**Kick-off: outdoor four-wheel skid-steer robot chassis**

Our dealers sell to integrators who build spraying, inspection and haulage robots. These customers need a ready electric base that drives by radio or by their own computer and carries their equipment on top. We plan 200 a year.

**Work to be done**
- Carry 100 kg; the top and its side fixings must take 1000 N.
- Drive at 5 km/h on the level, and climb 30 degrees fully loaded.
- Hold on that slope with the power off.
- Go down a long 10 degree slope just after a full charge.
- Climb a 100 mm kerb, with at least 125 mm of ground clearance.
- Turn round on a path 1.5 m wide.
- Come to rest within 0.5 m of the emergency stop acting, on the level at full speed.
- Work for two hours on a charge. The system voltage is 48 V.

**Size and surroundings**
- Pass a 900 mm gate; be at most 1200 mm long and 550 mm high.
- Weigh no more than 75 kg, so that four people can lift it into a van.
- Rain, mud and spray: IP54.

**What it must mate with**
- Payload plates: two patterns of six M4 threads, 170 mm apart along the machine. Each has four threads on an 85 x 112 mm rectangle and two 270 mm apart across its centre.
- Accessories that clamp into 20 series profile with a 6 mm slot: at least 650 mm of slot on each side.
- Payload lead: M12, A-coded, five poles, with CAN and 60 W at 24 V.

**Service**
- Dealers must be able to change wheels, chains or belts, and the battery with hand tools.
- A machine with a flat battery must still be movable by pushing.

# The design

**What the slope and the turn ask of each side**

My mass estimate is 86 kg, so I size for 186 kg loaded, or 1825 N. On 30 degrees the pull is 1825 x sin 30 = 912 N. With 395 mm tyres that is 912 x 0.1975 / 2 = 90 N m a side.

Turning on the spot drags the tyres sideways. With a wheelbase of 650, a track of 680 and side friction of 0.7, each side needs 0.7 x 1825 x 325 / 680 x 0.1975 = 121 N m. That lasts seconds, so it may use peak torque; the slope must be within the rated torque.

On rough ground one wheel of a side can hang free. Each wheel's drive must therefore take the whole side's torque.

**Two drives, four wheels**

A motor at every wheel is the obvious alternative. Since each would need a whole side's torque, none could be smaller. Two more motors with reducers, at 7.7 kg each, would add 15.4 kg and save 2.9 kg of chain and a few sprockets and guards. With a 75 kg target that loses. One drive on each side turns both its wheels through two chains.

Each drive is 393 mm long from the hull's side to the encoder's tail, and the hull is 502 mm wide inside. Two can't lie in line, so they lie side by side, one 188 mm ahead of the middle and one as far behind. The battery and electronics stand between them.

**Torque from motor to tyre**

The motor gives 3.2 N m rated and 6.4 peak at 3000 rpm. Through a 35:1 planetary reducer at 94 % that is 105 and 211 N m, inside the reducer's 140 and 250. Sprockets of 15 and 17 teeth raise it to 119 and 239 N m a side, before chain losses. Speed is 3000 / 39.7 = 75.6 rpm, or 1.56 m/s.

Much more reduction at the wheel doesn't fit. The axle is 46 mm above the floor's inner face, and a 20-tooth sprocket with its chain plates needs 40.6 + 6 = 46.6 mm.

A spring brake on the motor's tail holds 4 x 39.7 = 159 N m a side against the slope's 90.

**Chains that share one tensioner**

The peak pull is 211 / 0.0305 = 6.9 kN, against 30 kN breaking load for the sealed 428 chain and 9 kN radial rating for the reducer. The reducer stands where the 42-link and the 98-link chain are both taut.

Its 10 mm aluminium plate slides on a welded steel tower, 32 mm up and down and 16 mm fore and aft. One draw screw lifts it until both chains are taut, then four M10 bolts clamp it. This replaces two idlers. A slack long chain runs on acetal.

**Rigid axles and their bearings**

Sprung wheels would follow the ground better, but they would change the chain centres and add mass. I keep the axles rigid and let the chains feed whichever wheel grips.

Each 42CrMo4 axle runs in two double-row 4205 bearings, 54 mm apart in a turned aluminium housing. The long chain pulls 52 mm inboard of the inner bearing, which sees 6.9 x 106 / 54 = 13.5 kN at peak from the chain. A jammed wheel's push of 1.2 kN can add 1.2 x 31.5 / 54 = 0.7 kN, against a static rating of 14.6 kN. That leaves 0.4 kN, which a side push on the tyre can use up, so the choice of bearing stays open. Before release the drivers' peak torque must be capped lower, for which the turn's 121 of 239 N m leaves room, or a stronger bearing found.

The hub sits on a 1:10 taper with a key in reserve, so it comes off for service.

**A hull that is frame and enclosure at once**

A bolted profile frame with skins would need a seal at every panel and carry the frame's mass as well. A welded steel hull needs seals only at real openings. At 200 a year, laser cutting and folding suit it, because changes need no press tools. Belly and sides are 1.5 mm, nose and top 1.2 mm, fenders 1 mm.

Load is led in locally: 4 mm S355 doublers at the axles, cross ribs beside them and gussets under the deck's rim. The nose stops 42 mm and the tail 17 mm short of the tyres, so a tyre meets a kerb first.

**The deck**

The deck is 2.5 mm aluminium with four channel ribs and a slotted rail on each side. If 1000 N stood at the middle of one rib, over 422 mm between screw rows, the moment would be 105 N m and the stress 105 000 / 1860 = 57 MPa in rib and deck strip together.

Ten M6 screws clamp it through rings, which let the 5 mm foam gasket be squeezed to 3.5 mm and no further.

**Braking into a full battery**

On 10 degrees at full speed, 317 N x 1.56 m/s = 494 W comes back, and a full pack refuses it. Each driver then switches in a 4 ohm resistor on a finned sink through the floor, 247 W apiece before losses. I estimate that a sink sheds 260 W. The controller also halves the speed downhill while the pack takes no charge. The fins cost 10 mm of ground clearance.

**Supply, stop and wiring**

The 48 V, 20 Ah pack holds 960 Wh. It feeds a 60 A fuse, an outside isolator, a contactor and the two drivers. The payload has its own 24 V, 3 A converter.

The stop button works through a safety relay. The drivers ramp down at 3 m/s2, and after 0.6 s torque is removed and the brakes drop.

Twelve rubber-lined clips carry the wiring along tray, floor, tail and chain guards. None sits on a drive unit, which must stay free to slide.

**Building and servicing it**

The hull is welded, drilled for the deck through a jig, and coated. Axle units bolt on from outside. Drive units go in through the deck opening and hang on their draw screws while chains are fitted. Tray, panel, harness and wheels follow, then battery and deck.

**Check against the brief**

- Payload of 100 kg and 1000 N: the rib is sound by calculation, with 57 MPa against the 65 at which 5052 yields when welding has annealed it. But the ribs stop 20 mm short of the screw rows, and the coamings hold the screws on an overhanging leg, so the load path, rails included, is to be worked out and tested. If that leg yields, it needs webs beside the screws.
- Radio or own computer: a receiver on the tray and CAN on the M12 lead reach the controller board; to be tested.
- 5 km/h: met by calculation, with 5.6 down to 39 V, where the pack is nearly empty; to be tested. Wound for 48 V, the motor would fall to 5.6 x 39 / 48 = 4.6 there. Its faster winding draws 48 / 39 = 1.23 times the current, so 25 A becomes 31 and a peak of 50 becomes 62; the driver gives 35 and 70. The drivers cap the speed at 5.6, or the emergency stop would grow too long.
- 30 degrees: torque met, 90 of 119 N m. Grip is to be tested, and with the payload over the middle the loaded centre of mass must stay below 325 / tan 30 = 563 mm. Both thread patterns therefore centre on the middle, and the ribs stand between their nuts. The rails still let a payload be clamped further forward. At 233 mm ahead, 100 kg would move the centre of mass 233 x 100 / 186 = 125 mm forward, and nose down the limit would be 200 / tan 30 = 346 mm, so such a load must come down tail first. Stopping safely on the way down is still missed: a 3 m/s2 stop cuts the 563 mm to 325 x 8.5 / (4.9 + 3) = 350 mm. The controller board has a tilt sensor to cap the speed there. That shortens the tipping push but doesn't weaken it, so the cap and a height limit under 563 mm must be worked out together.
- Holding without power: brake torque met, 159 N m a side against 90; grip to be tested.
- Long 10 degree descent: to be tested for sink temperature.
- Kerb: to be tested.
- Clearance: 140 mm under the fins unloaded; to be tested at full load, with 15 mm left for the tyres to flatten.
- Turning: met by calculation, 1.33 m across the corners, since a payload on its threads leaves the turning point in the middle. With that point 125 mm further forward, a half turn would take √(648² + 410²) + √(398² + 410²) = 1338 mm, and would have to start about 100 mm off the path's middle. To be tested.
- Stop: 1.56² / 6 = 0.41 m by calculation; to be tested.
- 48 V: met. Two hours on a charge: to be tested; the average draw must stay under 480 W.
- Size: met, 1045 x 820 x 482 mm against 1200 x 900 x 550.
- Mass: missed, an estimated 86 kg against 75, without cables, welds and coating. Question to the buyer: will a ramp into the van do, or is a dearer aluminium hull wanted? That hull must save over 11 kg, which is still to be shown.
- IP54: to be tested.
- Payload threads: met, two patterns of six M4, 170 mm apart. M12 lead: met, with 72 W against 60. Slots: met, 766 mm a side against 650.
- Hand tools: met for wheels, and for chains and battery with the deck empty. Missed for these two under a payload, which takes a hoist and a lifting frame as well. Question to the buyer: do the dealers have them?
- Pushing when flat: outside 24 V on the panel socket, or hand levers under the deck, lift the brakes. Effort is to be tested.

The trade-offs are mine. Changing a battery or fuse, or setting the chains, means taking off the deck with its payload. That can crush hands, so four M8 lifting eyes come in the box. They screw into steel posts, slid into the ends of the deck's outer ribs, and a payload must leave these places free. Payload and deck weigh 105 kg, or 1030 N. If only two eyes carry that, each lifts 53 kg of the 140 that an M8 eye may, and deck and rails bend with 515 x 191 = 98 N m, or 98 000 / 1400 = 70 MPa at the lower edges of the deck's skirts, where no weld has softened them. A payload that stands higher than the eyes could tip over in its slings. These must therefore hang straight down from a lifting frame, whose hook stands further above the frame than the payload's centre of mass above the deck. The lift is to be tested. The front fenders clear the tread by only 8 mm, so mud can pack there; their outer skirts must be cut higher before release. The antenna on the right rear fender is partly shaded by the hull toward the left; radio range on that side is to be tested, and the antenna raised on a mast if it falls short.

The model below has no speed cap for slopes yet. Next:

1. Work out the speed cap and the height limit for slopes, and test the lifting of the deck; both hold up release.
2. Prove the speed at 39 V and settle the mass, also before release.
3. Cap the peak torque or find a stronger bearing, and cut the front fenders' outer skirts higher, also before release.

design.py (build123d, millimetres) builds the pieces and their assembly, and ends with product, the parts list, where each made piece names the folder of its shop programs. Its other words: bodies: what moves as one, the first standing still; joins: how the copies of a body hold; joints: a tree, each at 0 in the pose drawn; couples: gears, screws, belts and cables; rolls: how it runs on the floor; cables: drawn only; order: each copy with the way it comes from, and how far; show: about six seconds of the product at work; along: threaded on before the wire is fixed; carries: the load of its use; yearly: how many are made in a year; spec: the ratings, loads, sizes and flows of such a product; drives: what moves each axis; tools: tool points with their payload. Part 1 of 4:

FILE: design.py
"""Four-wheel skid-steer robot chassis. The nose points to -x, the left side faces -y."""

import math

from build123d import *


# Running gear
WHEELBASE = 650
TRACK = 680
TYRE_D, TYRE_W = 395, 140
TREAD_PITCHES, TREAD_DEPTH = 32, 6.5
AXLE_Z = TYRE_D / 2
BEAD_D = 177  # 7 inch bead seat
BEAD_GRIP = 0.6  # the tyre is this much smaller than its seat
RIM_T, RIM_DISC_T = 2.5, 4
RIM_DISC_FACE = 21  # outboard of the tyre's middle
WHEEL_PCD, WHEEL_PILOT = 108, 87
BOLT_ANGLES, TREAD_ANGLES = (36, 54), (-1.5, -0.5)  # front and rear wheel
RIM_FLANGE = [(97.5, 67.5), (97, 63), ((BEAD_D - RIM_T) / 2, 61), ((BEAD_D - RIM_T) / 2, 52)]  # radius, and distance from the tyre's middle
STEPPED_WELL, PLAIN_WELL = [(84, 48), (73, 37), (71, 12)], [(84, 49), (71, 8)]
VALVE_SEAT, VALVE_HOLE = (78.5, 42.5), 11.3  # TR412
CROWN_DROP, SHOULDER_R, CARCASS_T = 7, 8, 6
BAR_W, BAR_SPAN, BLOCK_SIZE, BLOCK_PITCH = 11, (33, 67), 17, 21
CHEVRON = [(46, 10), (48, 18), (30, 30), (25, 30), (10, 16), (12, 10), (18, 10), (27, 18), (37, 10)]  # across, and round the tyre
CENTRE_BLOCK = [(-10, 23), (-5, 18), (5, 18), (10, 23), (9, 30), (-9, 30)]

# Hull
SHEET, SKIN, FENDER_T = 1.5, 1.2, 1  # belly, sides and ribs; nose and top; fenders
HALF_W = 505 / 2
FLOOR_Z, TOP_Z = 150, 455
NOSE_X, NOSE_HALF_W, CHEEK_X = -480, 140, -450
NOSE_TOP_Z, CHIN_Z = 423, 254
BROW_X, LEDGE_X = -396, 425  # ends of the level top
TAIL_X, TAIL_TOP_Z, TAIL_LOW_Z = 505, 440, 281
FLOOR_FRONT_X, FLOOR_REAR_X = -416, 430
CHEEK_TOP_Z = TOP_Z + (NOSE_TOP_Z - TOP_Z) * (CHEEK_X - BROW_X) / (NOSE_X - BROW_X)
CHEEK_LOW_Z = FLOOR_Z + (CHIN_Z - FLOOR_Z) * (CHEEK_X - FLOOR_FRONT_X) / (NOSE_X - FLOOR_FRONT_X)
INSIDE_Y, INSIDE_Z, CEILING_Z = HALF_W - SHEET, FLOOR_Z + SHEET, TOP_Z - SKIN
LEDGE_ANGLE = math.degrees(math.atan2(TOP_Z - TAIL_TOP_Z, TAIL_X - LEDGE_X))
LEDGE_HOLE = (460, -211)
GLAND_AT, GLAND_HOLE = (203, 416), 12.3  # M12, in the pocket between the rear fender's leading skirt and its splash guard
DRAIN_AT, DRAIN_D = (0, -60), 10
ISOLATOR_AT, ISOLATOR_D, ISOLATOR_FLAT, ISOLATOR_DEPTH, ISOLATOR_STUDS = (60, 400), 40, 18.5, 24, 10  # on the right wall
OUTLET_AT, OUTLET_THREAD, OUTLET_DEPTH = (-75, 400), 16, 15  # the payload's M12 socket beside it
RUBBER_GRIP = 0.3  # seals, plugs and valves are this much larger than their holes

# Fenders: x along the root and along the outer edge, the outer edge's y, and z of root, outer edge and skirt
FENDER_ROOT_LOW_Z = 384
FRONT_FENDER = dict(root=(CHEEK_X, -148), edge=(-424, -213), y=357, root_z=CHEEK_TOP_Z, edge_z=426, skirt_z=403)
REAR_FENDER = dict(root=(117, TAIL_X), edge=(245, 419), y=380, root_z=TAIL_TOP_Z, edge_z=429, skirt_z=410)
FENDER_RING_AT, FENDER_RING_D, FENDER_RING_BORE = (420, -308), 34, 19
FENDER_HOLE_AT, FENDER_HOLE_D = (415, -349), 17
ANTENNA_AT, ANTENNA_D, ANTENNA_H, ANTENNA_STUD_L, ANTENNA_LEAD = (212, 320), 30, 26, 10, 5  # on the right rear fender
SPLASH_X, SPLASH_W, SPLASH_LOW_Z = 255, 90, (392, 406)  # its lower edge at the wall and at its free end

# Deck and rails
DECK_X, DECK_L, DECK_W, DECK_H = 13, 782, 452, 19
DECK_T = 2.5
DECK_GAP = 2  # skirt and rails stand clear of the hull, so that the deck seats on its rings alone
DECK_Z = TOP_Z + DECK_GAP + DECK_H
DECK_END_EDGE, DECK_SCREW_PITCH, DECK_END_SCREW_Y = 23, 288, 146
DECK_SIDE_EDGE = 15  # the screws stand clear of the bend
DECK_MOUNT_X, DECK_MOUNT_PITCH = (-85, 85), (85, 112)  # two payload patterns of six holes, about the middle of the wheelbase
DECK_MOUNT_WIDE = 270
DECK_RIB_X, DECK_RIB_PITCH, DECK_RIBS = -191.25, 127.5, 4  # clear of the payload's nuts
EYE_Y, EYE_POST_D, EYE_HOLE = 165, 20, 9  # M8 lifting eyes screw into posts between the deck and its outer ribs
DECK_RIB_W, DECK_RIB_H, DECK_RIB_T, DECK_RIB_ROOM = 30, 26, 2, 4  # the ends stand clear of the coamings
RAIL, RAIL_L, RAIL_X, RAIL_SCREW_PITCH = 20, 766, 5, 144
RAIL_Z = TOP_Z + DECK_GAP + RAIL / 2
RAIL_SLOT, RAIL_LIP, RAIL_SLOT_DEPTH = 6.2, 1.8, 6.1  # 20 series profile, slot 6
COAMING_NUT, COAMING_EDGE = 16, 7  # from the opening to the nuts, and from the coaming to the deck's edge
RIVET_HOLE, RIVET_HEAD, RIVET_DEPTH, RIVET_THREAD = 9, (13, 1.5), 9.7, 6.5  # blind rivet nut M6, as set
DECK_SCREW_HOLE, DECK_RING_T = 7, 2  # the screws clamp on rings that lie in the foam, on the nuts' heads
GASKET_T, GASKET_SQUEEZED, GASKET_EDGE = 5, RIVET_HEAD[1] + DECK_RING_T, 5
COAMING_Z = DECK_Z - DECK_T - GASKET_SQUEEZED
OPENING_L, OPENING_W = DECK_L - 2 * (DECK_END_EDGE + COAMING_NUT), DECK_W - 2 * (DECK_SIDE_EDGE + COAMING_NUT)
END_COAMING_W, SIDE_COAMING_W = (edge + COAMING_NUT - COAMING_EDGE for edge in (DECK_END_EDGE, DECK_SIDE_EDGE))
SIDE_SCREW_X = [k * DECK_SCREW_PITCH for k in (-1, 0, 1)]
DECK_SCREWS = [(x, s * (DECK_W / 2 - DECK_SIDE_EDGE)) for s in (-1, 1) for x in SIDE_SCREW_X] + [(s * (DECK_L / 2 - DECK_END_EDGE), t * DECK_END_SCREW_Y) for s in (-1, 1) for t in (-1, 1)]
DECK_MOUNTS = [(x - DECK_X + a * DECK_MOUNT_PITCH[0] / 2, b * (DECK_MOUNT_PITCH[1] if a else DECK_MOUNT_WIDE) / 2) for x in DECK_MOUNT_X for a in (-1, 0, 1) for b in (-1, 1)]
RAIL_SCREW_X = [k * RAIL_SCREW_PITCH for k in range(-2, 3)]

# Control panel on the rear ledge
PANEL_AT, PANEL_SIZE, PANEL_T = (469, 119), (60, 216), 3
PANEL_GASKET_T, PANEL_GASKET_SQUEEZED, PANEL_RING_D = 1.5, 1, 8
PANEL_WINDOW = (29, 178)
PANEL_SCREWS = [(x, y) for x in (-23, 23) for y in (-100, 0, 100)]
DISPLAY_Y, DISPLAY_BODY = -52, (27, 57)
BUTTON_Y, STOP_Y = 37, 73
BUTTON_HOLE, STOP_TRAVEL, BUTTON_TRAVEL = 16.2, 4, 2.5  # 16 mm panel buttons
SOCKET_BODY_D, SOCKET_FLANGE_D, SOCKET_FLANGE_T = 20, 38, 2.5
SOCKET_GASKET_T, SOCKET_GASKET_SQUEEZED = 0.6, 0.5
SOCKET_SCREWS = [(x, y) for x in (-11, 11) for y in (-11, 11)]

# Axle unit: stations along the axle, outward from the hull's side
AXLE_D, COLLAR_D, AXLE_THREAD = 25, 32, 20
BEARING_OD, BEARING_W, BEARING_PITCH = 52, 18, 54  # 4205
SEAL_OD, SEAL_W = 47, 7  # DIN 3760, 32 x 47 x 7
CIRCLIP_T, CIRCLIP_GROOVE_D, CIRCLIP_GROOVE_W = 2, 55, 2.15  # DIN 472, 52 x 2
AXLE_KEY, AXLE_KEY_FLOOR, AXLE_KEY_TOP = (8, 7, 40), 8.5, 15.8  # DIN 6885 A, 8 x 7, two opposite each other
SPROCKET_L, SPROCKET_FACE, SPROCKET_ROW = 46, -15, 11  # the teeth stand this far from one end
NUT_FACE, AXLE_KEY_AT = SPROCKET_FACE - SPROCKET_L, SPROCKET_FACE - SPROCKET_L / 2
AXLE_START, AXLE_END = -74, 118.5
SEAT_START = NUT_FACE + 0.5
RELIEF_W, RELIEF_UNDER = 3, 2.4  # behind both threads: width, and how far under the thread's diameter
INNER_BEARING = -7
OUTER_BEARING = INNER_BEARING + BEARING_PITCH
COLLAR_START, COLLAR_END, COLLAR_FILLET = OUTER_BEARING + BEARING_W, 75.5, 2
SEAT_D, SLIP_D, WAIST_D = 25.01, 24.98, 24.6  # k5 under the bearings, g6 under the sprocket
TAPER, TAPER_START, TAPER_END, HUB_THREAD = 1 / 10, 78, 103.5, 16  # ISO 775 shaft end 25, nut M16 x 1.5; it ends 2 short of the washer, and the hub draws up 0.4
HUB_KEY, HUB_KEY_FLOOR, HUB_KEY_TOP, HUB_KEY_AT = (6, 6, 22), 8.5, 14.9, 90.5  # DIN 6885 A, 6 x 6
HUB_KEYWAY_R = 0.4
HUB_WASHER = (17, 30, 3)  # ISO 7089 M16
END_TAP_DEPTH, END_DRILL_DEPTH = 11, 15
SPACER_OD, SPACER_BORE = 32, 25.2
OUTER_SPACER = (51.8, 46, BEARING_PITCH - BEARING_W - 0.1)  # outside, bore, length
HOUSING_GASKET_T = 0.5
HOUSING_START, HOUSING_END = -13, 74.5
HOUSING_D, HOUSING_FLANGE_D, HOUSING_FLANGE_T, HOUSING_PCD = 62, 94, 12, 80
HOUSING_HOLE, HOUSING_SCREW_HOLE = 62.3, 9
DOUBLER_T, DOUBLER_H, DOUBLER_REACH = 4, 150, (55, 70)  # from the axle to the cross rib, and toward the middle
DOUBLER_TOP_W, DOUBLER_LOW_H = 40, 66
WHEEL_MIDDLE = TRACK / 2 - HALF_W
HUB_FACE = WHEEL_MIDDLE + RIM_DISC_FACE
HUB_SEAT, HUB_WASHER_SEAT, HUB_RECESS_D = HUB_FACE - RIM_DISC_T, HUB_FACE - HUB_WASHER[2], HUB_WASHER[1] + 0.4
HUB_D, HUB_FLANGE_D, HUB_FLANGE_T = 44, 126, 8
HUB_LUG_W, HUB_LUG_R, HUB_RING_D = 20, 10, 88  # the flange is cut back to a ring with four lugs
HUB_POCKET_D, HUB_POCKET_W, HUB_POCKET_R, HUB_WEB_T = 62, 16, 3, 5.5  # an annular pocket in its back
CAP_D, CAP_H, CAP_BORE, CAP_DEPTH = 33, 14, 28.2, 11  # hollow over the hub's nut
CAP_GROOVE = (4, 2, 1)  # from the root, width, depth
CHAMFER = 0.5

# Chain drive: sealed roller chain 428 on ISO 606 08B teeth
PITCH, ROLLER_D, PLATE_H, TOOTH_W = 12.7, 8.51, 12, 7.2
TOOTH_TIP, TOOTH_SEAT, TOOTH_FLANK, TOOTH_BEVEL = 2.6, 4.4, 26, (5, 1)  # over the pitch circle; roller seat; angle; height and width of the side bevel
DRIVE_TEETH, WHEEL_TEETH, SPROCKET_HUB = 15, 17, 42
SHORT_LINKS, LONG_LINKS = 42, 98
SHORT_PLANE, LONG_PLANE = SPROCKET_FACE - SPROCKET_ROW, NUT_FACE + SPROCKET_ROW
DRIVE_ANGLE = 2  # turn of the twin sprocket

# Drive unit: stations outward from the reducer's face
REDUCER_FACE = -78  # from the hull's side
REDUCER_RATIO, REDUCER_L = 35, 130
REDUCER_PILOT, REDUCER_PILOT_L, REDUCER_PCD = 80, 8, 100
SHAFT_COLLAR, SHAFT_COLLAR_D, SHAFT_END = 20, 45, 56
SPLINE_TEETH, SPLINE_D, SPLINE_TOOTH = 16, 20, 2.32  # DIN 5480, 22 x 1.25 x 30 x 16: reference circle, and the tooth's thickness on it
SHAFT_SPLINE, HUB_SPLINE = (19.25, 21.75, 0), (19.5, 22, 0.04)  # minor and major diameter, play
MOTOR_SIZE, MOTOR_PILOT, MOTOR_PCD, MOTOR_FLANGE_T = 80, 70, 90, 8
MOTOR_L, BRAKE_L, ENCODER_L = 125, 38, 22
MOTOR_RPM, MOTOR_RATED, MOTOR_PEAK = 3000, 3.2, 6.4
MOTOR_SHAFT, MOTOR_SHAFT_L, MOTOR_KEY, MOTOR_KEY_FLOOR, MOTOR_KEY_AT = 19, 35, (6, 6, 20), 6, 21
MOTOR_PLUG_AT = 100  # behind the motor's face
TWIN_ROWS, TWIN_END = (LONG_PLANE - REDUCER_FACE, SHORT_PLANE - REDUCER_FACE), SHAFT_END + 0.5
CLAMP_D, CLAMP_T = 32, 4

# The drive unit slides on its tower: up and down in the motor plate's slots, fore and aft in the tower's
# A draw screw lifts it until both chains are taut, which takes up 2.3 % of wear in each; four flange bolts then clamp it
LIFT, SHIFT = (-8, 24), (-12, 4)  # from its place with new chains
MOUNT_X, MOUNT_ROWS, MOUNT_SLOT = 42, (-76, 89), 11  # the bolts, from the reducer's axis
MOTOR_PLATE_T, MOTOR_PLATE_BORE, EAR_W, EAR_ROOTS = 10, REDUCER_PILOT + 0.02, 28, (-58, 62)
SUNK_D, SUNK_DEPTH = 11, 6.5  # DIN 974 counterbore for M6
LUG_W, LUG_TOP, LUG_WINDOW = 30, 88, (48, 78)  # the draw screw's thread lies over the window that takes its tail
TOWER_T, TOWER_W, TOWER_TOP, TOWER_FLANGE = 2.5, 140, 403, 24
TOWER_DEPTH = -REDUCER_FACE - MOTOR_PLATE_T - SHEET
TOWER_WINDOW = (80, -37, 50)  # width, and its edges under and over the reducer's axis
SHORT_GAP, LONG_GAP = (161, 318), (222, 347)  # heights between which the tower's sides are open for the chains
TOWER_ARCH_Z, FOOT_WALL_Z, FOOT_LEDGE = 180, 190, 33
TONGUE_W, TONGUE_L = 30, 15
STRIP_T, STRIP_H, KEEPER_AT, KEEPER_SLOT = 3, 24, (21.5, 12), 6

# A slack long chain runs on acetal: a slipper over the edge of the tower's foot, and a strip on the floor
LONG_LANE = -LONG_PLANE - SHEET  # from the wall
SLIPPER_W, SLIPPER_L, SLIPPER_NOSE, SLIPPER_H, SLIPPER_SCREW = 25, 18, 7, 28, 16  # the last two count down from the foot's edge
SLIPPER_CROWN, SLIPPER_FALL = 11, 3
WEAR_STRIP, WEAR_STRIP_AT, WEAR_STRIP_STUDS = (220, 44, 3), (180, LONG_LANE - 8), [(-80, -13), (80, -13)]

# Each braking resistor sits on a heat sink whose fins pass through the floor into the air under the hull
SINK_AT, SINK_SIZE, SINK_FLANGE, SINK_ROOM = (253, -15), (236, 244, 4), 18, 2
FIN_T, FIN_PITCH, FINS, FIN_H, FIN_RAMP, SINK_KEEL = 2, 8, 12, SHEET + 10, 7, 10  # FINS on each side of the keel, which takes the screws
FIN_L = SINK_SIZE[0] - 2 * (SINK_FLANGE + SINK_ROOM)
SINK_STUDS = [(a * (SINK_SIZE[0] - SINK_FLANGE) / 2, b * (SINK_SIZE[1] - SINK_FLANGE) / 2) for a in (-1, 0, 1) for b in (-1, 0, 1) if a or b]
RESISTOR_SIZE, RESISTOR_SCREWS, SWITCH_AT, SWITCH_H = (66, 60, 20), [(-28.5, 0), (28.5, 0)], (-46, 0), 16
SINK_TAP_DEPTH, SINK_DRILL_DEPTH = 9, 11.5

# Ribs, guards and electrics
RIB_W, RIB_H, RIB_X, RIB_ENDS = 30, 14, 110, (-120, 120)
RIB_Z = INSIDE_Z + RIB_H
CROSS_RIB_X, CROSS_RIB_DEPTH, CROSS_RIB_POST = WHEELBASE / 2 + DOUBLER_REACH[0], 40, 30
GUSSET_H, GUSSET_TIP, SEAM_ROOM = 40, 8, 6
GUARD_AT, GUARD_SLOPE = (-90, 336), 12  # clears the long chain with the drive unit at its highest
GUARD_T, GUARD_L, GUARD_W, GUARD_SKIRT, GUARD_FLANGE = 1, 380, 70, 20, 24
GUARD_STUDS = [(GUARD_L / 2 + k * 160, 14) for k in (-1, 0, 1)]
GUARD_CLIP = (362, -11)
DRIVER_SIZE, DRIVER_Z, DRIVER_BASE_T, THERMAL_PAD_T = (140, 80, 32), 362, 3, 1
STUD_HOLE = 8.5  # clears the flange of an M6 weld stud
DRIVER_STUDS = [(x, y) for x in (-62, 62) for y in (-30, 30)]
# The pack stands beside the tray, between its legs; pads under the deck's ribs hold it down, and it lifts straight out
BATTERY_SIZE, BATTERY_GRIP, BATTERY_Y, BATTERY_PLAY = (180, 97, 282), (100, 64, 28), 126.5, 1
POWER_SOCKET_AT, CHARGING_SOCKET_AT, SIGNAL_SOCKET_AT, SOCKET_H = (-10, 255), (55, 200), (-70, 190), 8  # on the face toward the tray
PLUG_SIZE, PLUG_NOSE, POLE_PITCH = (44, 22, 22), (40, 18, 12), 20
PLUG_GRIP = 0.1  # the nose is this much larger than its socket; the contacts are not drawn
PAD_SIZE, PAD_SQUEEZED, PAD_X = (22, 90, 10), 7, 70
BATTERY_Z, BATTERY_FACE_Y = INSIDE_Z + PAD_SQUEEZED, BATTERY_Y - BATTERY_SIZE[1] / 2
BATTERY_STOP = (120, 14, 30)
TRAY_T, TRAY_Z, TRAY_Y, TRAY_FOOT_L, TRAY_SCREW_Y = 2, 265, (-177, BATTERY_FACE_Y - BATTERY_PLAY), 200, 85
TRAY_HALF_W, TRAY_BACK = BATTERY_SIZE[0] / 2 + BATTERY_PLAY + TRAY_T, BATTERY_FACE_Y + BATTERY_SIZE[1] + BATTERY_PLAY + TRAY_T
TRAY_LIP, TRAY_STEP, TRAY_SKIRT, TRAY_ANKLE = 20, 10, 50, 15
BOARD_AT, BOARD_SIZE, BOARD_T, BOARD_HOLE_PITCH, STANDOFF_L = (0, -105), (120, 84), 1.6, (110, 74), 10
BOARD_HOLES = [(a * BOARD_HOLE_PITCH[0] / 2, b * BOARD_HOLE_PITCH[1] / 2) for a in (-1, 1) for b in (-1, 1)]
BOARD_PLUGS = {
    "supply": (-45, 34), "bus": (-30.5, 34), "coils": (-13.5, 34), "stop": (5, 34), "panel": (26, 34), "receiver": (43, 34), "left drive": (-52, -3), "right drive": (52, -3),
}
# Units on the tray: place, and half the distance between their two studs
TRAY_UNITS = {
    "Converter": ((45, -33), 36), "Payload converter": ((-45, -39), 31), "Contactor": ((-45, 13), 35), "Fuse block": ((45, 52), 36), "Terminal post": ((-45, 58), 19),
    "Precharge unit": ((45, 12), 29), "Safety relay": ((0, -163), 52),
}
RECEIVER_AT = (75, -150)
EAR_T = 3

# P-clips on M6 studs carry the wiring
LOOM_D, LEAD_D, CLIP_W, CLIP_WALL, CLIP_TAB, CLIP_REACH, CLIP_STUD = 15, 8, 15, 2.8, 2.2, 10.5, 6  # the reach counts from the bundle's skin to the stud
LEG_CLIPS = {"left drive 1": (-1, -45), "left drive 2": (-1, 125), "right drive 1": (1, -45), "right drive 2": (1, -125), "panel 1": (1, 50), "isolator": (1, 135)}  # leg and y
LEG_CLIP_DROP, CABLE_BEND = 40, 3.5
LOOM_Y, FLOOR_CLIP_X, UNDERCUT_CLIP_Z, TAIL_CLIP_Z = 158, (170, 290), 225, 315  # the studs of the panel's loom

# Standard fasteners by thread
SOCKET_HEAD = {3: 5.5, 5: 8.5, 6: 10, 8: 13, 10: 16}  # ISO 4762, head diameter
BUTTON_HEAD = {3: (5.7, 1.65), 4: (7.6, 2.2), 8: (14, 4.4)}  # ISO 7380, head diameter and height
CLINCH = {4: (5.4, 7.9, 2), 6: (8.7, 11, 4)}  # shank, body, height
WELD_NUT = {8: (10.5, 14, 6.5), 10: (12.5, 17, 8)}  # DIN 929: pilot, across flats, height


def pitch_radius(teeth):
    return PITCH / 2 / math.sin(math.pi / teeth)


def chain_run(links):
    """Centre distance of a taut chain, and the slant of its strands to the line of centres."""
    centres = links * PITCH / 2
    for _ in range(8):
        slant = math.asin((pitch_radius(DRIVE_TEETH) - pitch_radius(WHEEL_TEETH)) / centres)
        wrapped = DRIVE_TEETH * (0.5 + slant / math.pi) + WHEEL_TEETH * (0.5 - slant / math.pi)
        centres = (links - wrapped) * PITCH / 2 / math.cos(slant)
    return centres, math.degrees(slant)


# The reducer stands where both chains are taut; the left one lies near the front axle
SHORT_C, LONG_C = (chain_run(links)[0] for links in (SHORT_LINKS, LONG_LINKS))
MOTOR_X = (SHORT_C**2 - LONG_C**2) / (2 * WHEELBASE)
MOTOR_RISE = math.sqrt(SHORT_C**2 - (WHEELBASE / 2 + MOTOR_X) ** 2)
MOTOR_Z = AXLE_Z + MOTOR_RISE
TOWER_X = MOTOR_X + sum(SHIFT) / 2
CHAIN_HEADING = {links: math.degrees(math.atan2(-MOTOR_RISE, x - MOTOR_X)) for links, x in ((SHORT_LINKS, -WHEELBASE / 2), (LONG_LINKS, WHEELBASE / 2))}
MOUNT_SCREWS = [(s * MOUNT_X, row) for row in MOUNT_ROWS for s in (-1, 1)]
KEEPERS = [(s * KEEPER_AT[0], KEEPER_AT[1]) for s in (-1, 1)]


def chain_phase(links):
    """How far, in pitches, the first pin lies past the point where the chain leaves the drive sprocket."""
    return (CHAIN_HEADING[links] + 90 - chain_run(links)[1] - DRIVE_ANGLE) * DRIVE_TEETH / 360 % 1


def axle_angle(links, bolt_angle):
    """The turn of an axle at which its sprocket meshes and the wheel's bolts stand nearest to bolt_angle."""
    centres, slant = chain_run(links)
    run = centres * math.cos(math.radians(slant)) / PITCH
    gaps = [CHAIN_HEADING[links] + 90 - slant + (run - chain_phase(links) + k) * 360 / WHEEL_TEETH for k in range(WHEEL_TEETH)]
    return min(gaps, key=lambda gap: abs((gap - bolt_angle + 45) % 90 - 45)) % 360


def taper_radius(station):
    return (AXLE_D - TAPER * (station - TAPER_START)) / 2


def bolt_circle(diameter, start=45):
    return [(diameter / 2 * math.cos(math.radians(start + 90 * k)), diameter / 2 * math.sin(math.radians(start + 90 * k))) for k in range(4)]


def ledge_plane(x, y):
    return Plane(Location((x, y, TOP_Z - (x - LEDGE_X) * math.tan(math.radians(LEDGE_ANGLE))), (0, LEDGE_ANGLE, 0)))


def fender_plane(x, y):
    """On top of a rear fender."""
    fall = (REAR_FENDER["root_z"] - REAR_FENDER["edge_z"]) / (REAR_FENDER["y"] - HALF_W)
    return Plane((x, y, REAR_FENDER["root_z"] - fall * (abs(y) - HALF_W)), x_dir=(1, 0, 0), z_dir=(0, math.copysign(fall, y), 1))


# ---------------------------------------------------------------- features

BASE = (Align.CENTER, Align.CENTER, Align.MIN)
HANGING = (Align.CENTER, Align.CENTER, Align.MAX)


def section(points):
    """Half section of a round piece from (radius, z) points, to revolve about z."""
    return Face(Wire.make_polygon([(r, 0, z) for r, z in points]))


def circles(plane, points, diameter):
    """Sketch of equal holes."""
    return [Face(Wire.make_circle(diameter / 2, plane.shift_origin(plane.from_local_coords(p)))) for p in points]


def blind_hole(mouth, way, thread, tap_depth, core, drill_depth):
    """Half section of a tapped hole along z, with its countersink and the drill's point."""
    rim = [(0, 0), (thread / 2 + CHAMFER, 0), (thread / 2, CHAMFER), (thread / 2, tap_depth), (core / 2, tap_depth), (core / 2, drill_depth), (0, drill_depth + 0.3 * core)]
    return section([(r, mouth + way * depth) for r, depth in rim])


def keyway(key, floor, station):
    """Sketch of a key's seat on the +x side of a shaft along z."""
    with BuildSketch(Plane.YZ.offset(floor)) as seat:
        with Locations((0, station)):
            SlotOverall(key[2], key[0], rotation=90)
    return seat.sketch


def edges_of(face):
    return list(zip(face, face[1:] + face[:1]))


def normal_of(face):
    return sum((a.cross(b) for a, b in edges_of(face)), Vector()).normalized()


def shared_edge(face, other):
    """Index of the edge that face shares with other, the way from it into other, and the angle between the two."""
    for i, (a, b) in enumerate(edges_of(face)):
        for c, d in edges_of(other):
            if min((a - c).length + (b - d).length, (a - d).length + (b - c).length) < 1e-5:
                onward = normal_of(other).cross(d - c).normalized()
                return i, onward, math.radians(normal_of(face).cross(b - a).get_angle(onward))


def sheet_metal(faces, outward, t, butts=(), stands_on=()):
    """A base flange and its edge flanges, each given by its sharp corners on the sheet's outward face, with bends of radius t.

    A flange hangs on the first face that shares an edge with it; other shared edges are closed corners.
    Edges are set back where the sheet butts against a neighbour's edge, given as (face, thickness), or stands on a wall.
    """
    faces, stands_on = ([[Vector(p) for p in face] for face in group] for group in (faces, stands_on))
    if normal_of(faces[0]).dot(Vector(outward)) < 0:
        faces[0].reverse()
    setback, bends = {}, []
    for k, face in enumerate(faces[1:], 1):
        parent, *corners = [j for j in range(k) if shared_edge(faces[j], face)]
        i, onward, angle = shared_edge(faces[parent], face)
        if (face[shared_edge(face, faces[parent])[0]] - faces[parent][i]).length < 1e-5:
            face.reverse()
        outside = onward.dot(normal_of(faces[parent])) < 0
        own = shared_edge(face, faces[parent])[0]
        setback[parent, i] = setback[k, own] = (2 * t if outside else t) / math.tan(angle / 2)
        bends.append((parent, i, k, own, outside, 180 - math.degrees(angle)))
        for j in corners:
            for one, other in ((j, k), (k, j)):
                edge, _, angle = shared_edge(faces[one], faces[other])
                setback[one, edge] = t / math.tan(angle / 2) + 0.2
    flats = []
    for k, face in enumerate(faces):
        for other, thick in butts:
            for i, _, angle in filter(None, [shared_edge(face, [Vector(p) for p in other])]):
                setback[k, i] = thick * math.sin(angle) if angle > math.pi / 2 else (thick + t * math.cos(angle)) / math.sin(angle)
        for i, _, angle in filter(None, (shared_edge(face, other) for other in stands_on)):
            setback[k, i] = max(t / math.tan(angle), 0)
        inward = [normal_of(face).cross(b - a).normalized() for a, b in edges_of(face)]
        flat = []
        for i, corner in enumerate(face):
            (u, du), (v, dv) = ((inward[j], setback.get((k, j), 0)) for j in ((i - 1) % len(face), i))
            lean = u.dot(v)
            flat.append(corner + (u * (du - lean * dv) + v * (dv - lean * du)) / (1 - lean**2))
        flats.append(flat)
    solids = [Solid.extrude(Face(Wire.make_polygon(flat)), normal_of(flat) * -t) for flat in flats]
    bent = {(b[0], b[1]) for b in bends}
    for parent, i, k, own, outside, angle in bends:
        (a, b), (c, d), up = edges_of(flats[parent])[i], edges_of(flats[k])[own], normal_of(flats[parent])
        along, count = (b - a).normalized(), len(flats[parent])
        first, last = (t * ((parent, j % count) in bent) for j in (i - 1, i + 1))  # corner reliefs
        p, q = a + along * max(first, (d - a).dot(along)), a + along * min((b - a).length - last, (c - a).dot(along))
        axis = Axis(p - up * 2 * t, along) if outside else Axis(p + up * t, -along)
        solids.append(Solid.revolve(Face(Wire.make_polygon([p, q, q - up * t, p - up * t])), angle, axis))
    return solids[0].fuse(*solids[1:]).clean() if bends else solids[0]


def across(a, b, y0, y1):
    """A face that spans from y0 to y1 between two (x, z) points."""
    return [(a[0], y0, a[1]), (b[0], y0, b[1]), (b[0], y1, b[1]), (a[0], y1, a[1])]


# ---------------------------------------------------------------- hull

SIDE_OUTLINE = [(CHEEK_X, CHEEK_TOP_Z), (BROW_X, TOP_Z), (LEDGE_X, TOP_Z), (TAIL_X, TAIL_TOP_Z), (TAIL_X, TAIL_LOW_Z), (FLOOR_REAR_X, FLOOR_Z), (FLOOR_FRONT_X, FLOOR_Z), (CHEEK_X, CHEEK_LOW_Z)]
SIDE_BUTTS = [([(x, s * HALF_W, z) for x, z in SIDE_OUTLINE], SHEET) for s in (-1, 1)]
LEVEL_TOP, LEDGE, TAIL, REAR_UNDERCUT, FLOOR = (across(a, b, -HALF_W, HALF_W) for a, b in zip(SIDE_OUTLINE[1:6], SIDE_OUTLINE[2:7]))
BROW, CHIN = (
    [(x, -HALF_W, z), (CHEEK_X, -HALF_W, cheek_z), (NOSE_X, -NOSE_HALF_W, nose_z), (NOSE_X, NOSE_HALF_W, nose_z), (CHEEK_X, HALF_W, cheek_z), (x, HALF_W, z)]
    for x, z, cheek_z, nose_z in ((BROW_X, TOP_Z, CHEEK_TOP_Z, NOSE_TOP_Z), (FLOOR_FRONT_X, FLOOR_Z, CHEEK_LOW_Z, CHIN_Z))
)


def make_side_panel():
    with BuildPart() as side:
        with BuildSketch() as outline:
            Polygon(*SIDE_OUTLINE[::-1], align=None)
            fillet(outline.vertices().filter_by(lambda v: v.X > CHEEK_X + 1 and abs(v.Y - TAIL_TOP_Z) > 1), 2 * SHEET)
            with Locations((-WHEELBASE / 2, AXLE_Z), (WHEELBASE / 2, AXLE_Z)):
                Circle(HOUSING_HOLE / 2, mode=Mode.SUBTRACT)
                with Locations(*bolt_circle(HOUSING_PCD)):
                    Circle(HOUSING_SCREW_HOLE / 2, mode=Mode.SUBTRACT)
            with Locations(GLAND_AT):
                Circle(GLAND_HOLE / 2, mode=Mode.SUBTRACT)  # gland or breather
        extrude(amount=SHEET)
    return side.part


def make_service_side_panel():
    """The right wall, which carries the isolator and the payload's socket."""
    with BuildPart() as side:
        add(make_side_panel())
        with BuildSketch():
            with Locations(ISOLATOR_AT):
                add(isolator_section(0.2))
            with Locations(OUTLET_AT):
                Circle(OUTLET_THREAD / 2 + 0.1)
        extrude(amount=SHEET, mode=Mode.SUBTRACT)
    return side.part


FLOOR_STUD_PLACES = [
    *[(s * (SINK_AT[0] + x), s * (SINK_AT[1] + y)) for s in (1, -1) for x, y in SINK_STUDS],
    *[(s * (WEAR_STRIP_AT[0] + x), s * (WEAR_STRIP_AT[1] + y - INSIDE_Y)) for s in (1, -1) for x, y in WEAR_STRIP_STUDS],
    *[(x, LOOM_Y) for x in FLOOR_CLIP_X],
]


def make_belly():
    with BuildPart() as belly:
        add(sheet_metal([FLOOR, CHIN, REAR_UNDERCUT, TAIL], (0, 0, -1), SHEET, butts=[*SIDE_BUTTS, (LEDGE, SKIN)]))
        with BuildSketch(Plane.XY.offset(FLOOR_Z)):
            with Locations(DRAIN_AT):
                Circle(DRAIN_D / 2)
            with Locations(Vector(SINK_AT), -Vector(SINK_AT)):
                RectangleRounded(SINK_SIZE[0] - 2 * SINK_FLANGE, SINK_SIZE[1] - 2 * SINK_FLANGE, 4)
            with Locations(*FLOOR_STUD_PLACES):
                Circle(CLIP_STUD / 2)
        extrude(amount=SHEET, mode=Mode.SUBTRACT)
    return belly.part


def make_nose():
    front = across((NOSE_X, CHIN_Z), (NOSE_X, NOSE_TOP_Z), -NOSE_HALF_W, NOSE_HALF_W)
    cheeks = [[(NOSE_X, s * NOSE_HALF_W, CHIN_Z), (NOSE_X, s * NOSE_HALF_W, NOSE_TOP_Z), (CHEEK_X, s * HALF_W, CHEEK_TOP_Z), (CHEEK_X, s * HALF_W, CHEEK_LOW_Z)] for s in (-1, 1)]
    with BuildPart() as nose:
        add(sheet_metal([front, *cheeks], (-1, 0, 0), SKIN, butts=[*SIDE_BUTTS, (BROW, SKIN), (CHIN, SHEET)]))
    return nose.part


def make_top_panel():
    with BuildPart() as top:
        add(sheet_metal([LEVEL_TOP, BROW, LEDGE], (0, 0, 1), SKIN, butts=SIDE_BUTTS))
        with BuildSketch(Plane((DECK_X, 0, TOP_Z))):
            RectangleRounded(OPENING_L, OPENING_W, 2)
        with BuildSketch(ledge_plane(*PANEL_AT)):
            RectangleRounded(*PANEL_WINDOW, 3)
            with Locations(*PANEL_SCREWS):
                Circle(CLINCH[4][0] / 2)
        with BuildSketch(ledge_plane(*LEDGE_HOLE)):
            Circle(CLINCH[4][0] / 2)
        extrude(amount=-SKIN, mode=Mode.SUBTRACT)
    return top.part


def fender(side, root, edge, y, root_z, edge_z, skirt_z):
    """A sloping top with three skirts, on the left (-1) or right (1) wall."""
    top = [(root[0], side * HALF_W, root_z), (edge[0], side * y, edge_z), (edge[1], side * y, edge_z), (root[1], side * HALF_W, root_z)]
    low = [(*p[:2], z) for p, z in zip(top, (FENDER_ROOT_LOW_Z, skirt_z, skirt_z, FENDER_ROOT_LOW_Z))]
    skirts = [[top[k], top[k + 1], low[k + 1], low[k]] for k in range(3)]
    return sheet_metal([top, *skirts], (0, 0, 1), FENDER_T, stands_on=[[top[0], top[3], low[3], low[0]]])


def make_front_left_fender():
    with BuildPart() as wing:
        add(fender(-1, **FRONT_FENDER))
    return wing.part


def make_front_right_fender():
    with BuildPart() as wing:
        add(mirror(fender(-1, **FRONT_FENDER), Plane.XZ, mode=Mode.PRIVATE))
    return wing.part


def make_rear_left_fender():
    with BuildPart() as wing:
        add(fender(-1, **REAR_FENDER))
        for at, diameter in ((FENDER_RING_AT, FENDER_RING_BORE), (FENDER_HOLE_AT, FENDER_HOLE_D)):
            extrude(circles(fender_plane(*at), [(0, 0)], diameter), -FENDER_T, mode=Mode.SUBTRACT)
    return wing.part


def make_rear_right_fender():
    with BuildPart() as wing:
        add(mirror(fender(-1, **REAR_FENDER), Plane.XZ, mode=Mode.PRIVATE))
        extrude(circles(fender_plane(*ANTENNA_AT), [(0, 0)], GLAND_HOLE), -FENDER_T, mode=Mode.SUBTRACT)
    return wing.part


def make_fender_ring():
    """Stiffens the hole that takes a user's mast."""
    with BuildPart() as collar:
        with BuildSketch():
            Circle(FENDER_RING_D / 2)
            Circle(FENDER_RING_BORE / 2, mode=Mode.SUBTRACT)
        extrude(amount=SKIN)
    return collar.part


def make_splash_guard():
    """Keeps the rear tyre's spray off gland, antenna lead and breather; x counts from the wall."""
    under = [fender_plane(SPLASH_X, HALF_W + x).offset(-FENDER_T).origin.Z for x in (0, SPLASH_W)]
    with BuildPart() as guard:
        with BuildSketch() as outline:
            Polygon((0, SPLASH_LOW_Z[0]), (SPLASH_W, SPLASH_LOW_Z[1]), (SPLASH_W, under[1]), (0, under[0]), align=None)
            fillet(outline.vertices().sort_by(Axis.Y)[1], 8)
        extrude(amount=SKIN)
    return guard.part


def coaming(length, width, mitre, nuts):
    """An angle along one edge of the deck opening: its top leg points outward, along +y, and is mitred. Its holes are drilled after welding, in the deck's jig."""
    half, high = length / 2, COAMING_Z - TOP_Z
    leg = [(-half, 0, high), (half, 0, high), (half + mitre, width, high), (-half - mitre, width, high)]
    with BuildPart() as angle:
        add(sheet_metal([leg, [(-half, 0, 0), (half, 0, 0), leg[1], leg[0]]], (0, 0, 1), SHEET))
        extrude(circles(Plane.XY.offset(high), [(x, COAMING_NUT) for x in nuts], RIVET_HOLE), -SHEET, mode=Mode.SUBTRACT)
    return angle.part


def make_side_coaming():
    return coaming(OPENING_L, SIDE_COAMING_W, END_COAMING_W, SIDE_SCREW_X)


def make_end_coaming():
    return coaming(OPENING_W, END_COAMING_W, SIDE_COAMING_W, (-DECK_END_SCREW_Y, DECK_END_SCREW_Y))


def make_doubler():
    """Leads the wheel's overhung load into the floor and the cross rib, to which its edges are welded."""
    (back, reach), floor = DOUBLER_REACH, INSIDE_Z - AXLE_Z
    with BuildPart() as doubler:
        with BuildSketch() as outline:
            Polygon((-back, floor), (reach, floor), (reach, floor + DOUBLER_LOW_H), (DOUBLER_TOP_W - back, floor + DOUBLER_H), (-back, floor + DOUBLER_H), align=None)
            fillet(outline.vertices(), 5)
            Circle(HOUSING_HOLE / 2, mode=Mode.SUBTRACT)
            with Locations(*bolt_circle(HOUSING_PCD)):
                Circle(WELD_NUT[8][0] / 2 + 0.05, mode=Mode.SUBTRACT)
        extrude(amount=DOUBLER_T)
    return doubler.part


def make_cross_rib():
    high = CEILING_Z - INSIDE_Z
    with BuildPart() as rib:
        with BuildSketch() as outline:
            Rectangle(2 * INSIDE_Y, high, align=(Align.CENTER, Align.MIN))
            chamfer(outline.vertices(), SEAM_ROOM)  # room for the seams, and drains
            half = [(INSIDE_Y - 2.5 * CROSS_RIB_DEPTH, CROSS_RIB_DEPTH), *[(INSIDE_Y - CROSS_RIB_POST, y) for y in (3 * CROSS_RIB_DEPTH, high - CROSS_RIB_POST)]]
            Polygon(*half, *[(-x, y) for x, y in half[::-1]], align=None, mode=Mode.SUBTRACT)
            fillet(outline.vertices().filter_by(lambda v: 10 < v.Y < high - 10), 20)
        extrude(amount=SHEET)
    return rib.part


def make_gusset():
    """Carries the rim of the deck opening from the side wall, under a deck screw."""
    reach = INSIDE_Y - OPENING_W / 2
    with BuildPart() as gusset:
        with BuildSketch():
            Polygon((0, -SEAM_ROOM), (0, -GUSSET_H), (GUSSET_TIP, -GUSSET_H), (reach, -GUSSET_TIP), (reach, 0), (SEAM_ROOM, 0), align=None)
        extrude(amount=SHEET)
    return gusset.part


def channel(width, high, t, ends):
    """Stands on its two edges, along y."""
    a, b, c, d = (-width / 2, 0), (-width / 2, high), (width / 2, high), (width / 2, 0)
    return sheet_metal([across(p, q, *ends) for p, q in ((b, c), (a, b), (c, d))], (0, 0, 1), t)


def make_floor_rib():
    with BuildPart() as rib:
        add(channel(RIB_W, RIB_H, SHEET, RIB_ENDS))
        extrude(circles(Plane.XY.offset(RIB_H), [(0, -TRAY_SCREW_Y), (0, TRAY_SCREW_Y)], CLINCH[6][0]), -SHEET, mode=Mode.SUBTRACT)
    return rib.part


def make_drive_tower():
    """Stands on the floor, braced to the side wall under and over the chains; y counts from the wall. Its face is masked from the coat."""
    half, deep, room, (width, under, over) = TOWER_W / 2, TOWER_DEPTH, SEAM_ROOM, TOWER_WINDOW
    (short_low, short_high), (long_low, long_high), neck, relief = SHORT_GAP, LONG_GAP, TOWER_DEPTH - TOWER_FLANGE, TOWER_W / 2 - 2.2 * TOWER_T
    face = [(-half, INSIDE_Z), (half, INSIDE_Z), (half, long_low), (relief, long_low), (relief, long_high), (half, long_high), (half, TOWER_TOP), (-half, TOWER_TOP)]
    head = [(deep, TOWER_TOP), (deep - 12, TOWER_TOP), (deep / 2, CEILING_Z), (room, CEILING_Z), (0, CEILING_Z - room), (0, long_high)]
    spine = [(deep, INSIDE_Z), *head, (neck, short_high), (neck, short_low + 5), (neck - 5, short_low), (DOUBLER_T, short_low), (DOUBLER_T, INSIDE_Z + 2), (DOUBLER_T + 2, INSIDE_Z)]
    foot = [(deep, INSIDE_Z), (deep, long_low), (deep - FOOT_LEDGE, long_low), (0, FOOT_WALL_Z), (0, INSIDE_Z + room), (room, INSIDE_Z)]
    sides = [[(x, y, z) for y, z in side] for x, side in ((-half, spine), (half, foot), (half, [(deep, long_high), *head]))]
    with BuildPart() as tower:
        add(sheet_metal([[(x, deep, z) for x, z in face], *sides], (0, 1, 0), TOWER_T))
        with BuildSketch(Plane.XZ.offset(-deep)):
            with Locations((0, MOTOR_Z + (under + over) / 2)):
                RectangleRounded(width, over - under, 15)
            with Locations((0, INSIDE_Z)):
                RectangleRounded(width, 2 * (TOWER_ARCH_Z - INSIDE_Z), 15)  # lets water and dropped parts out
            with Locations((relief, (long_low + long_high) / 2)):
                RectangleRounded(7, long_high - long_low, 3)
            with Locations(*[(x, MOTOR_Z + y) for x, y in MOUNT_SCREWS]):
                SlotCenterToCenter(SHIFT[1] - SHIFT[0], MOUNT_SLOT)
            with Locations(*[(x, MOTOR_Z + row + math.copysign(y, row)) for row in MOUNT_ROWS for x, y in KEEPERS]):
                SlotCenterToCenter(SHIFT[1] - SHIFT[0], KEEPER_SLOT)
        extrude(amount=TOWER_T, mode=Mode.SUBTRACT)
        extrude(circles(Plane.YZ.offset(half), [(LONG_LANE, long_low - SLIPPER_SCREW)], CLINCH[6][0]), -TOWER_T, mode=Mode.SUBTRACT)
    return tower.part


def make_tower_cap():
    """Closes the tower's head. The draw screw hangs in its tongue, and the window shows the twin sprocket."""
    with BuildPart() as cap:
        with BuildSketch() as outline:
            Rectangle(TOWER_W - 2 * TOWER_T, TOWER_DEPTH, align=(Align.CENTER, Align.MIN))
            Rectangle(TONGUE_W, TOWER_DEPTH + TONGUE_L, align=(Align.CENTER, Align.MIN))
            fillet(outline.vertices().group_by(Axis.Y)[-1], 3)
            with Locations((0, TOWER_DEPTH / 2 - TOWER_T)):
                RectangleRounded(TOWER_WINDOW[0], TOWER_DEPTH - 26, 12, mode=Mode.SUBTRACT)
            with Locations((0, TOWER_DEPTH + MOTOR_PLATE_T / 2)):
                SlotCenterToCenter(SHIFT[1] - SHIFT[0], 6.6, mode=Mode.SUBTRACT)
        extrude(amount=TOWER_T)
    return cap.part


def make_battery_stop():
    length, foot, high = BATTERY_STOP
    with BuildPart() as stop:
        add(sheet_metal([across((0, 0), end, -length / 2, length / 2) for end in ((foot, 0), (0, high))], (0, 0, -1), SHEET))
    return stop.part


# ---------------------------------------------------------------- deck and panel


def make_deck():
    top = across((-DECK_L / 2, 0), (DECK_L / 2, 0), -DECK_W / 2, DECK_W / 2)
    flanges = [[a, b, (*b[:2], -DECK_H), (*a[:2], -DECK_H)] for a, b in edges_of(top)]
    with BuildPart() as deck:
        add(sheet_metal([top, *flanges], (0, 0, 1), DECK_T))
        extrude(circles(Plane.XY, DECK_SCREWS, DECK_SCREW_HOLE), -DECK_T, mode=Mode.SUBTRACT)
        extrude(circles(Plane.XY, [(s * DECK_RIB_X - DECK_X, t * EYE_Y) for s in (-1, 1) for t in (-1, 1)], EYE_HOLE), -DECK_T, mode=Mode.SUBTRACT)
        extrude(circles(Plane.XY, DECK_MOUNTS, CLINCH[4][0]), -DECK_T, mode=Mode.SUBTRACT)
        extrude(circles(Plane.XZ, [(RAIL_X - DECK_X + x, RAIL_Z - DECK_Z) for x in RAIL_SCREW_X], 4.5), DECK_W / 2, both=True, mode=Mode.SUBTRACT)
    return deck.part


def make_deck_rib():
    reach = OPENING_W / 2 - DECK_RIB_ROOM
    with BuildPart() as rib:
        add(channel(DECK_RIB_W, DECK_RIB_H, DECK_RIB_T, (-reach, reach)))
        extrude(circles(Plane.XY.offset(DECK_RIB_H), [(0, -EYE_Y), (0, EYE_Y)], EYE_HOLE), -DECK_RIB_T, mode=Mode.SUBTRACT)
    return rib.part

def make_lifting_post():
    """Fills an outer rib's height, so that deck and rib share an eye's pull."""
    return sleeve(EYE_POST_D, 8, DECK_RIB_H - DECK_RIB_T)  # M8 all through


def make_deck_gasket():
    with BuildPart() as gasket:
        with BuildSketch():
            RectangleRounded(DECK_L - 2 * GASKET_EDGE, DECK_W - 2 * GASKET_EDGE, 3)
            RectangleRounded(OPENING_L + 4 * SHEET, OPENING_W + 4 * SHEET, 3, mode=Mode.SUBTRACT)
            with Locations(*DECK_SCREWS):
                Circle(RIVET_HEAD[0] / 2, mode=Mode.SUBTRACT)
        extrude(amount=GASKET_T)
    return gasket.part


def rail_section():
    half = [(RAIL / 2 + 1, RAIL_SLOT / 2), (RAIL / 2 - RAIL_LIP, RAIL_SLOT / 2), (RAIL / 2 - RAIL_LIP, 5.5), (6.6, 5.5), (RAIL / 2 - RAIL_SLOT_DEPTH, 2.8)]
    with BuildSketch() as profile:
        RectangleRounded(RAIL, RAIL, 1.5)
        with PolarLocations(0, 4):
            Polygon(*half, *[(x, -y) for x, y in half[::-1]], align=None, mode=Mode.SUBTRACT)
        Circle(4.2 / 2, mode=Mode.SUBTRACT)
    return profile.sketch


def make_rail():
    with BuildPart() as rail:
        extrude(Plane.YZ * rail_section(), RAIL_L / 2, both=True)
        extrude(circles(Plane.XZ, [(x, 0) for x in RAIL_SCREW_X], 5), RAIL / 2, both=True, mode=Mode.SUBTRACT)
    return rail.part


def make_panel_plate():
    with BuildPart() as plate:
        with BuildSketch():
            RectangleRounded(*PANEL_SIZE, 3)
            with Locations(*PANEL_SCREWS):
                Circle(4.5 / 2, mode=Mode.SUBTRACT)
            with Locations((0, DISPLAY_Y)):
                Rectangle(DISPLAY_BODY[0] + 0.4, DISPLAY_BODY[1] + 0.4, mode=Mode.SUBTRACT)
            Circle(SOCKET_BODY_D / 2 + 0.25, mode=Mode.SUBTRACT)
            with Locations(*SOCKET_SCREWS):
                Circle(3 / 2, mode=Mode.SUBTRACT)  # M3
            with Locations((0, BUTTON_Y), (0, STOP_Y)):
                Circle(BUTTON_HOLE / 2, mode=Mode.SUBTRACT)
        extrude(amount=-PANEL_T)
    return plate.part


def make_panel_gasket():
    with BuildPart() as gasket:
        with BuildSketch():
            RectangleRounded(PANEL_SIZE[0] - 1, PANEL_SIZE[1] - 1, 3)
            RectangleRounded(*PANEL_WINDOW, 3, mode=Mode.SUBTRACT)
            with Locations(*PANEL_SCREWS):
                Circle(PANEL_RING_D / 2, mode=Mode.SUBTRACT)
        extrude(amount=PANEL_GASKET_T)
    return gasket.part


# ---------------------------------------------------------------- axle units and wheels


def make_axle():
    r, slip, waist, thread, collar, stud = SEAT_D / 2, SLIP_D / 2, WAIST_D / 2, AXLE_THREAD / 2, COLLAR_D / 2, HUB_THREAD / 2
    relief, stud_relief, small_end = thread - RELIEF_UNDER / 2, stud - RELIEF_UNDER / 2, taper_radius(TAPER_END)
    with BuildPart() as axle:
        revolve(section([
            (0, AXLE_START), (thread - 1.2, AXLE_START), (thread, AXLE_START + 1.2), (thread, SEAT_START - RELIEF_W), (relief, SEAT_START - RELIEF_W), (relief, SEAT_START),
            (slip - 1, SEAT_START), (slip, SEAT_START + 1), (slip, INNER_BEARING - 2), (r, INNER_BEARING - 1), (r, INNER_BEARING + BEARING_W),
            (waist, INNER_BEARING + BEARING_W + 2), (waist, OUTER_BEARING - 2), (r, OUTER_BEARING), (r, COLLAR_START),
            (collar - CHAMFER, COLLAR_START), (collar, COLLAR_START + 1.5), (collar, COLLAR_END), (AXLE_D / 2, COLLAR_END), (AXLE_D / 2, TAPER_START),
            (taper_radius(TAPER_END - CHAMFER), TAPER_END - CHAMFER), (small_end - CHAMFER, TAPER_END), (stud_relief, TAPER_END), (stud_relief, TAPER_END + RELIEF_W),
            (stud, TAPER_END + RELIEF_W), (stud, AXLE_END - 1.2), (stud - 1.2, AXLE_END), (0, AXLE_END),
        ]), Axis.Z)
        fillet(axle.edges().filter_by(GeomType.CIRCLE).filter_by_position(Axis.Z, COLLAR_END - 0.1, COLLAR_END + 0.1).sort_by(SortBy.RADIUS)[0], COLLAR_FILLET)
        revolve(blind_hole(AXLE_END, -1, 6, END_TAP_DEPTH, 5, END_DRILL_DEPTH), Axis.Z, mode=Mode.SUBTRACT)
        for turn, seat in ((0, keyway(HUB_KEY, HUB_KEY_FLOOR, HUB_KEY_AT)), *[(turn, keyway(AXLE_KEY, AXLE_KEY_FLOOR, AXLE_KEY_AT)) for turn in (0, 180)]):
            extrude(Rot(0, 0, turn) * seat, AXLE_KEY[1], mode=Mode.SUBTRACT)
    return axle.part


def make_bearing_housing():
    bore, seal, body, flange, groove = BEARING_OD / 2, SEAL_OD / 2, HOUSING_D / 2, HOUSING_FLANGE_D / 2, CIRCLIP_GROOVE_D / 2
    seat, back, c = HOUSING_GASKET_T, HOUSING_GASKET_T + HOUSING_FLANGE_T, CHAMFER
    with BuildPart() as housing:
        revolve(section([
            (bore + 1, HOUSING_START), (body - 1, HOUSING_START), (body, HOUSING_START + 1), (body, seat), (flange - c, seat), (flange, seat + c), (flange, back - c), (flange - c, back),
            (body + 2, back), (body, back + 2), (body, HOUSING_END - 1), (body - 1, HOUSING_END), (seal + c, HOUSING_END), (seal, HOUSING_END - 1.5), (seal, COLLAR_START), (bore, COLLAR_START),
            (bore, INNER_BEARING), (groove, INNER_BEARING), (groove, INNER_BEARING - CIRCLIP_GROOVE_W), (bore, INNER_BEARING - CIRCLIP_GROOVE_W), (bore, HOUSING_START + 1),
        ]), Axis.Z)
        extrude(circles(Plane.XY.offset(seat), bolt_circle(HOUSING_PCD), HOUSING_SCREW_HOLE), HOUSING_FLANGE_T, mode=Mode.SUBTRACT)
    return housing.part


def make_housing_gasket():
    with BuildPart() as gasket:
        with BuildSketch():
            Circle(HOUSING_FLANGE_D / 2)
            Circle(HOUSING_HOLE / 2, mode=Mode.SUBTRACT)
            with Locations(*bolt_circle(HOUSING_PCD)):
                Circle(8.5 / 2, mode=Mode.SUBTRACT)
        extrude(amount=HOUSING_GASKET_T)
    return gasket.part


def sleeve(outside, bore, length):
    with BuildPart() as tube:
        with BuildSketch():
            Circle(outside / 2)
            Circle(bore / 2, mode=Mode.SUBTRACT)
        extrude(amount=length)
        chamfer(tube.edges().filter_by(GeomType.CIRCLE), CHAMFER)
    return tube.part


def make_bearing_spacer():
    return sleeve(SPACER_OD, SPACER_BORE, BEARING_PITCH - BEARING_W)


def make_outer_spacer():
    return sleeve(*OUTER_SPACER)


def make_sprocket_spacer():
    return sleeve(SPACER_OD, SPACER_BORE, INNER_BEARING - SPROCKET_FACE)


def hub_keyway():
    with BuildSketch() as slot:
        Rectangle(HUB_KEY_TOP, HUB_KEY[0], align=(Align.MIN, Align.CENTER))
        fillet(slot.vertices().group_by(Axis.X)[-1], HUB_KEYWAY_R)
    return slot.sketch


def make_hub():
    barrel, flange, pilot, recess, back, c = HUB_D / 2, HUB_FLANGE_D / 2, WHEEL_PILOT / 2 - 0.1, HUB_RECESS_D / 2, HUB_SEAT - HUB_FLANGE_T, CHAMFER
    with BuildPart() as hub:
        revolve(section([
            (AXLE_D / 2 + c, TAPER_START), (barrel - 1, TAPER_START), (barrel, TAPER_START + 1), (barrel, back - 1), (barrel + 1, back), (flange - c, back), (flange, back + c),
            (flange, HUB_SEAT - c), (flange - c, HUB_SEAT), (pilot, HUB_SEAT), (pilot, HUB_FACE - 1), (pilot - 1, HUB_FACE), (recess, HUB_FACE), (recess, HUB_WASHER_SEAT),
            (taper_radius(HUB_WASHER_SEAT), HUB_WASHER_SEAT), (taper_radius(TAPER_START + c), TAPER_START + c),
        ]), Axis.Z)
        with BuildSketch(Plane.XY.offset(TAPER_START)) as lugs:
            Circle(HUB_RING_D / 2)
            for turn in (0, 90):
                Rectangle(HUB_FLANGE_D + 10, HUB_LUG_W, rotation=turn)
            fillet(lugs.vertices().filter_by(lambda v: math.hypot(v.X, v.Y) < flange), HUB_LUG_R)
        extrude(amount=HUB_FACE - TAPER_START, mode=Mode.INTERSECT)
        with BuildSketch(Plane.XZ) as pocket:
            with Locations((HUB_POCKET_D / 2, back)):
                Rectangle(HUB_POCKET_W, HUB_FACE - HUB_WEB_T - back, align=(Align.CENTER, Align.MIN))
            fillet(pocket.vertices().group_by(Axis.Y)[-1], HUB_POCKET_R)
        revolve(axis=Axis.Z, mode=Mode.SUBTRACT)
        extrude(circles(Plane.XY.offset(back), bolt_circle(WHEEL_PCD, 0), 10), HUB_FLANGE_T, mode=Mode.SUBTRACT)  # M10
        extrude(Plane.XY.offset(TAPER_START) * hub_keyway(), HUB_FACE - TAPER_START, mode=Mode.SUBTRACT)
    return hub.part


def make_hub_cap():
    r, bore, hole, c = CAP_D / 2, CAP_BORE / 2, 6.6 / 2, CHAMFER
    start, width, depth = CAP_GROOVE
    with BuildPart() as cap:
        revolve(section([
            (hole, CAP_DEPTH), (bore, CAP_DEPTH), (bore, c), (bore + c, 0), (r, 0), (r, start), (r - depth, start), (r - depth, start + width), (r, start + width),
            (r, CAP_H - c), (r - c, CAP_H), (hole, CAP_H),
        ]), Axis.Z)
    return cap.part


def pressed(points, t):
    """Section of pressed sheet of thickness t along (radius, z) points."""
    with BuildSketch() as strip:
        with BuildLine():
            FilletPolyline(*points, radius=2.5)
            offset(amount=t / 2)
        make_face()
    return Plane.XZ * strip.sketch


def valve_plane():
    (r0, w0), (r1, w1) = STEPPED_WELL[:2]
    return Plane((VALVE_SEAT[0], 0, VALVE_SEAT[1]), x_dir=(0, 1, 0), z_dir=(w1 - w0, 0, r0 - r1)).offset(RIM_T / 2)
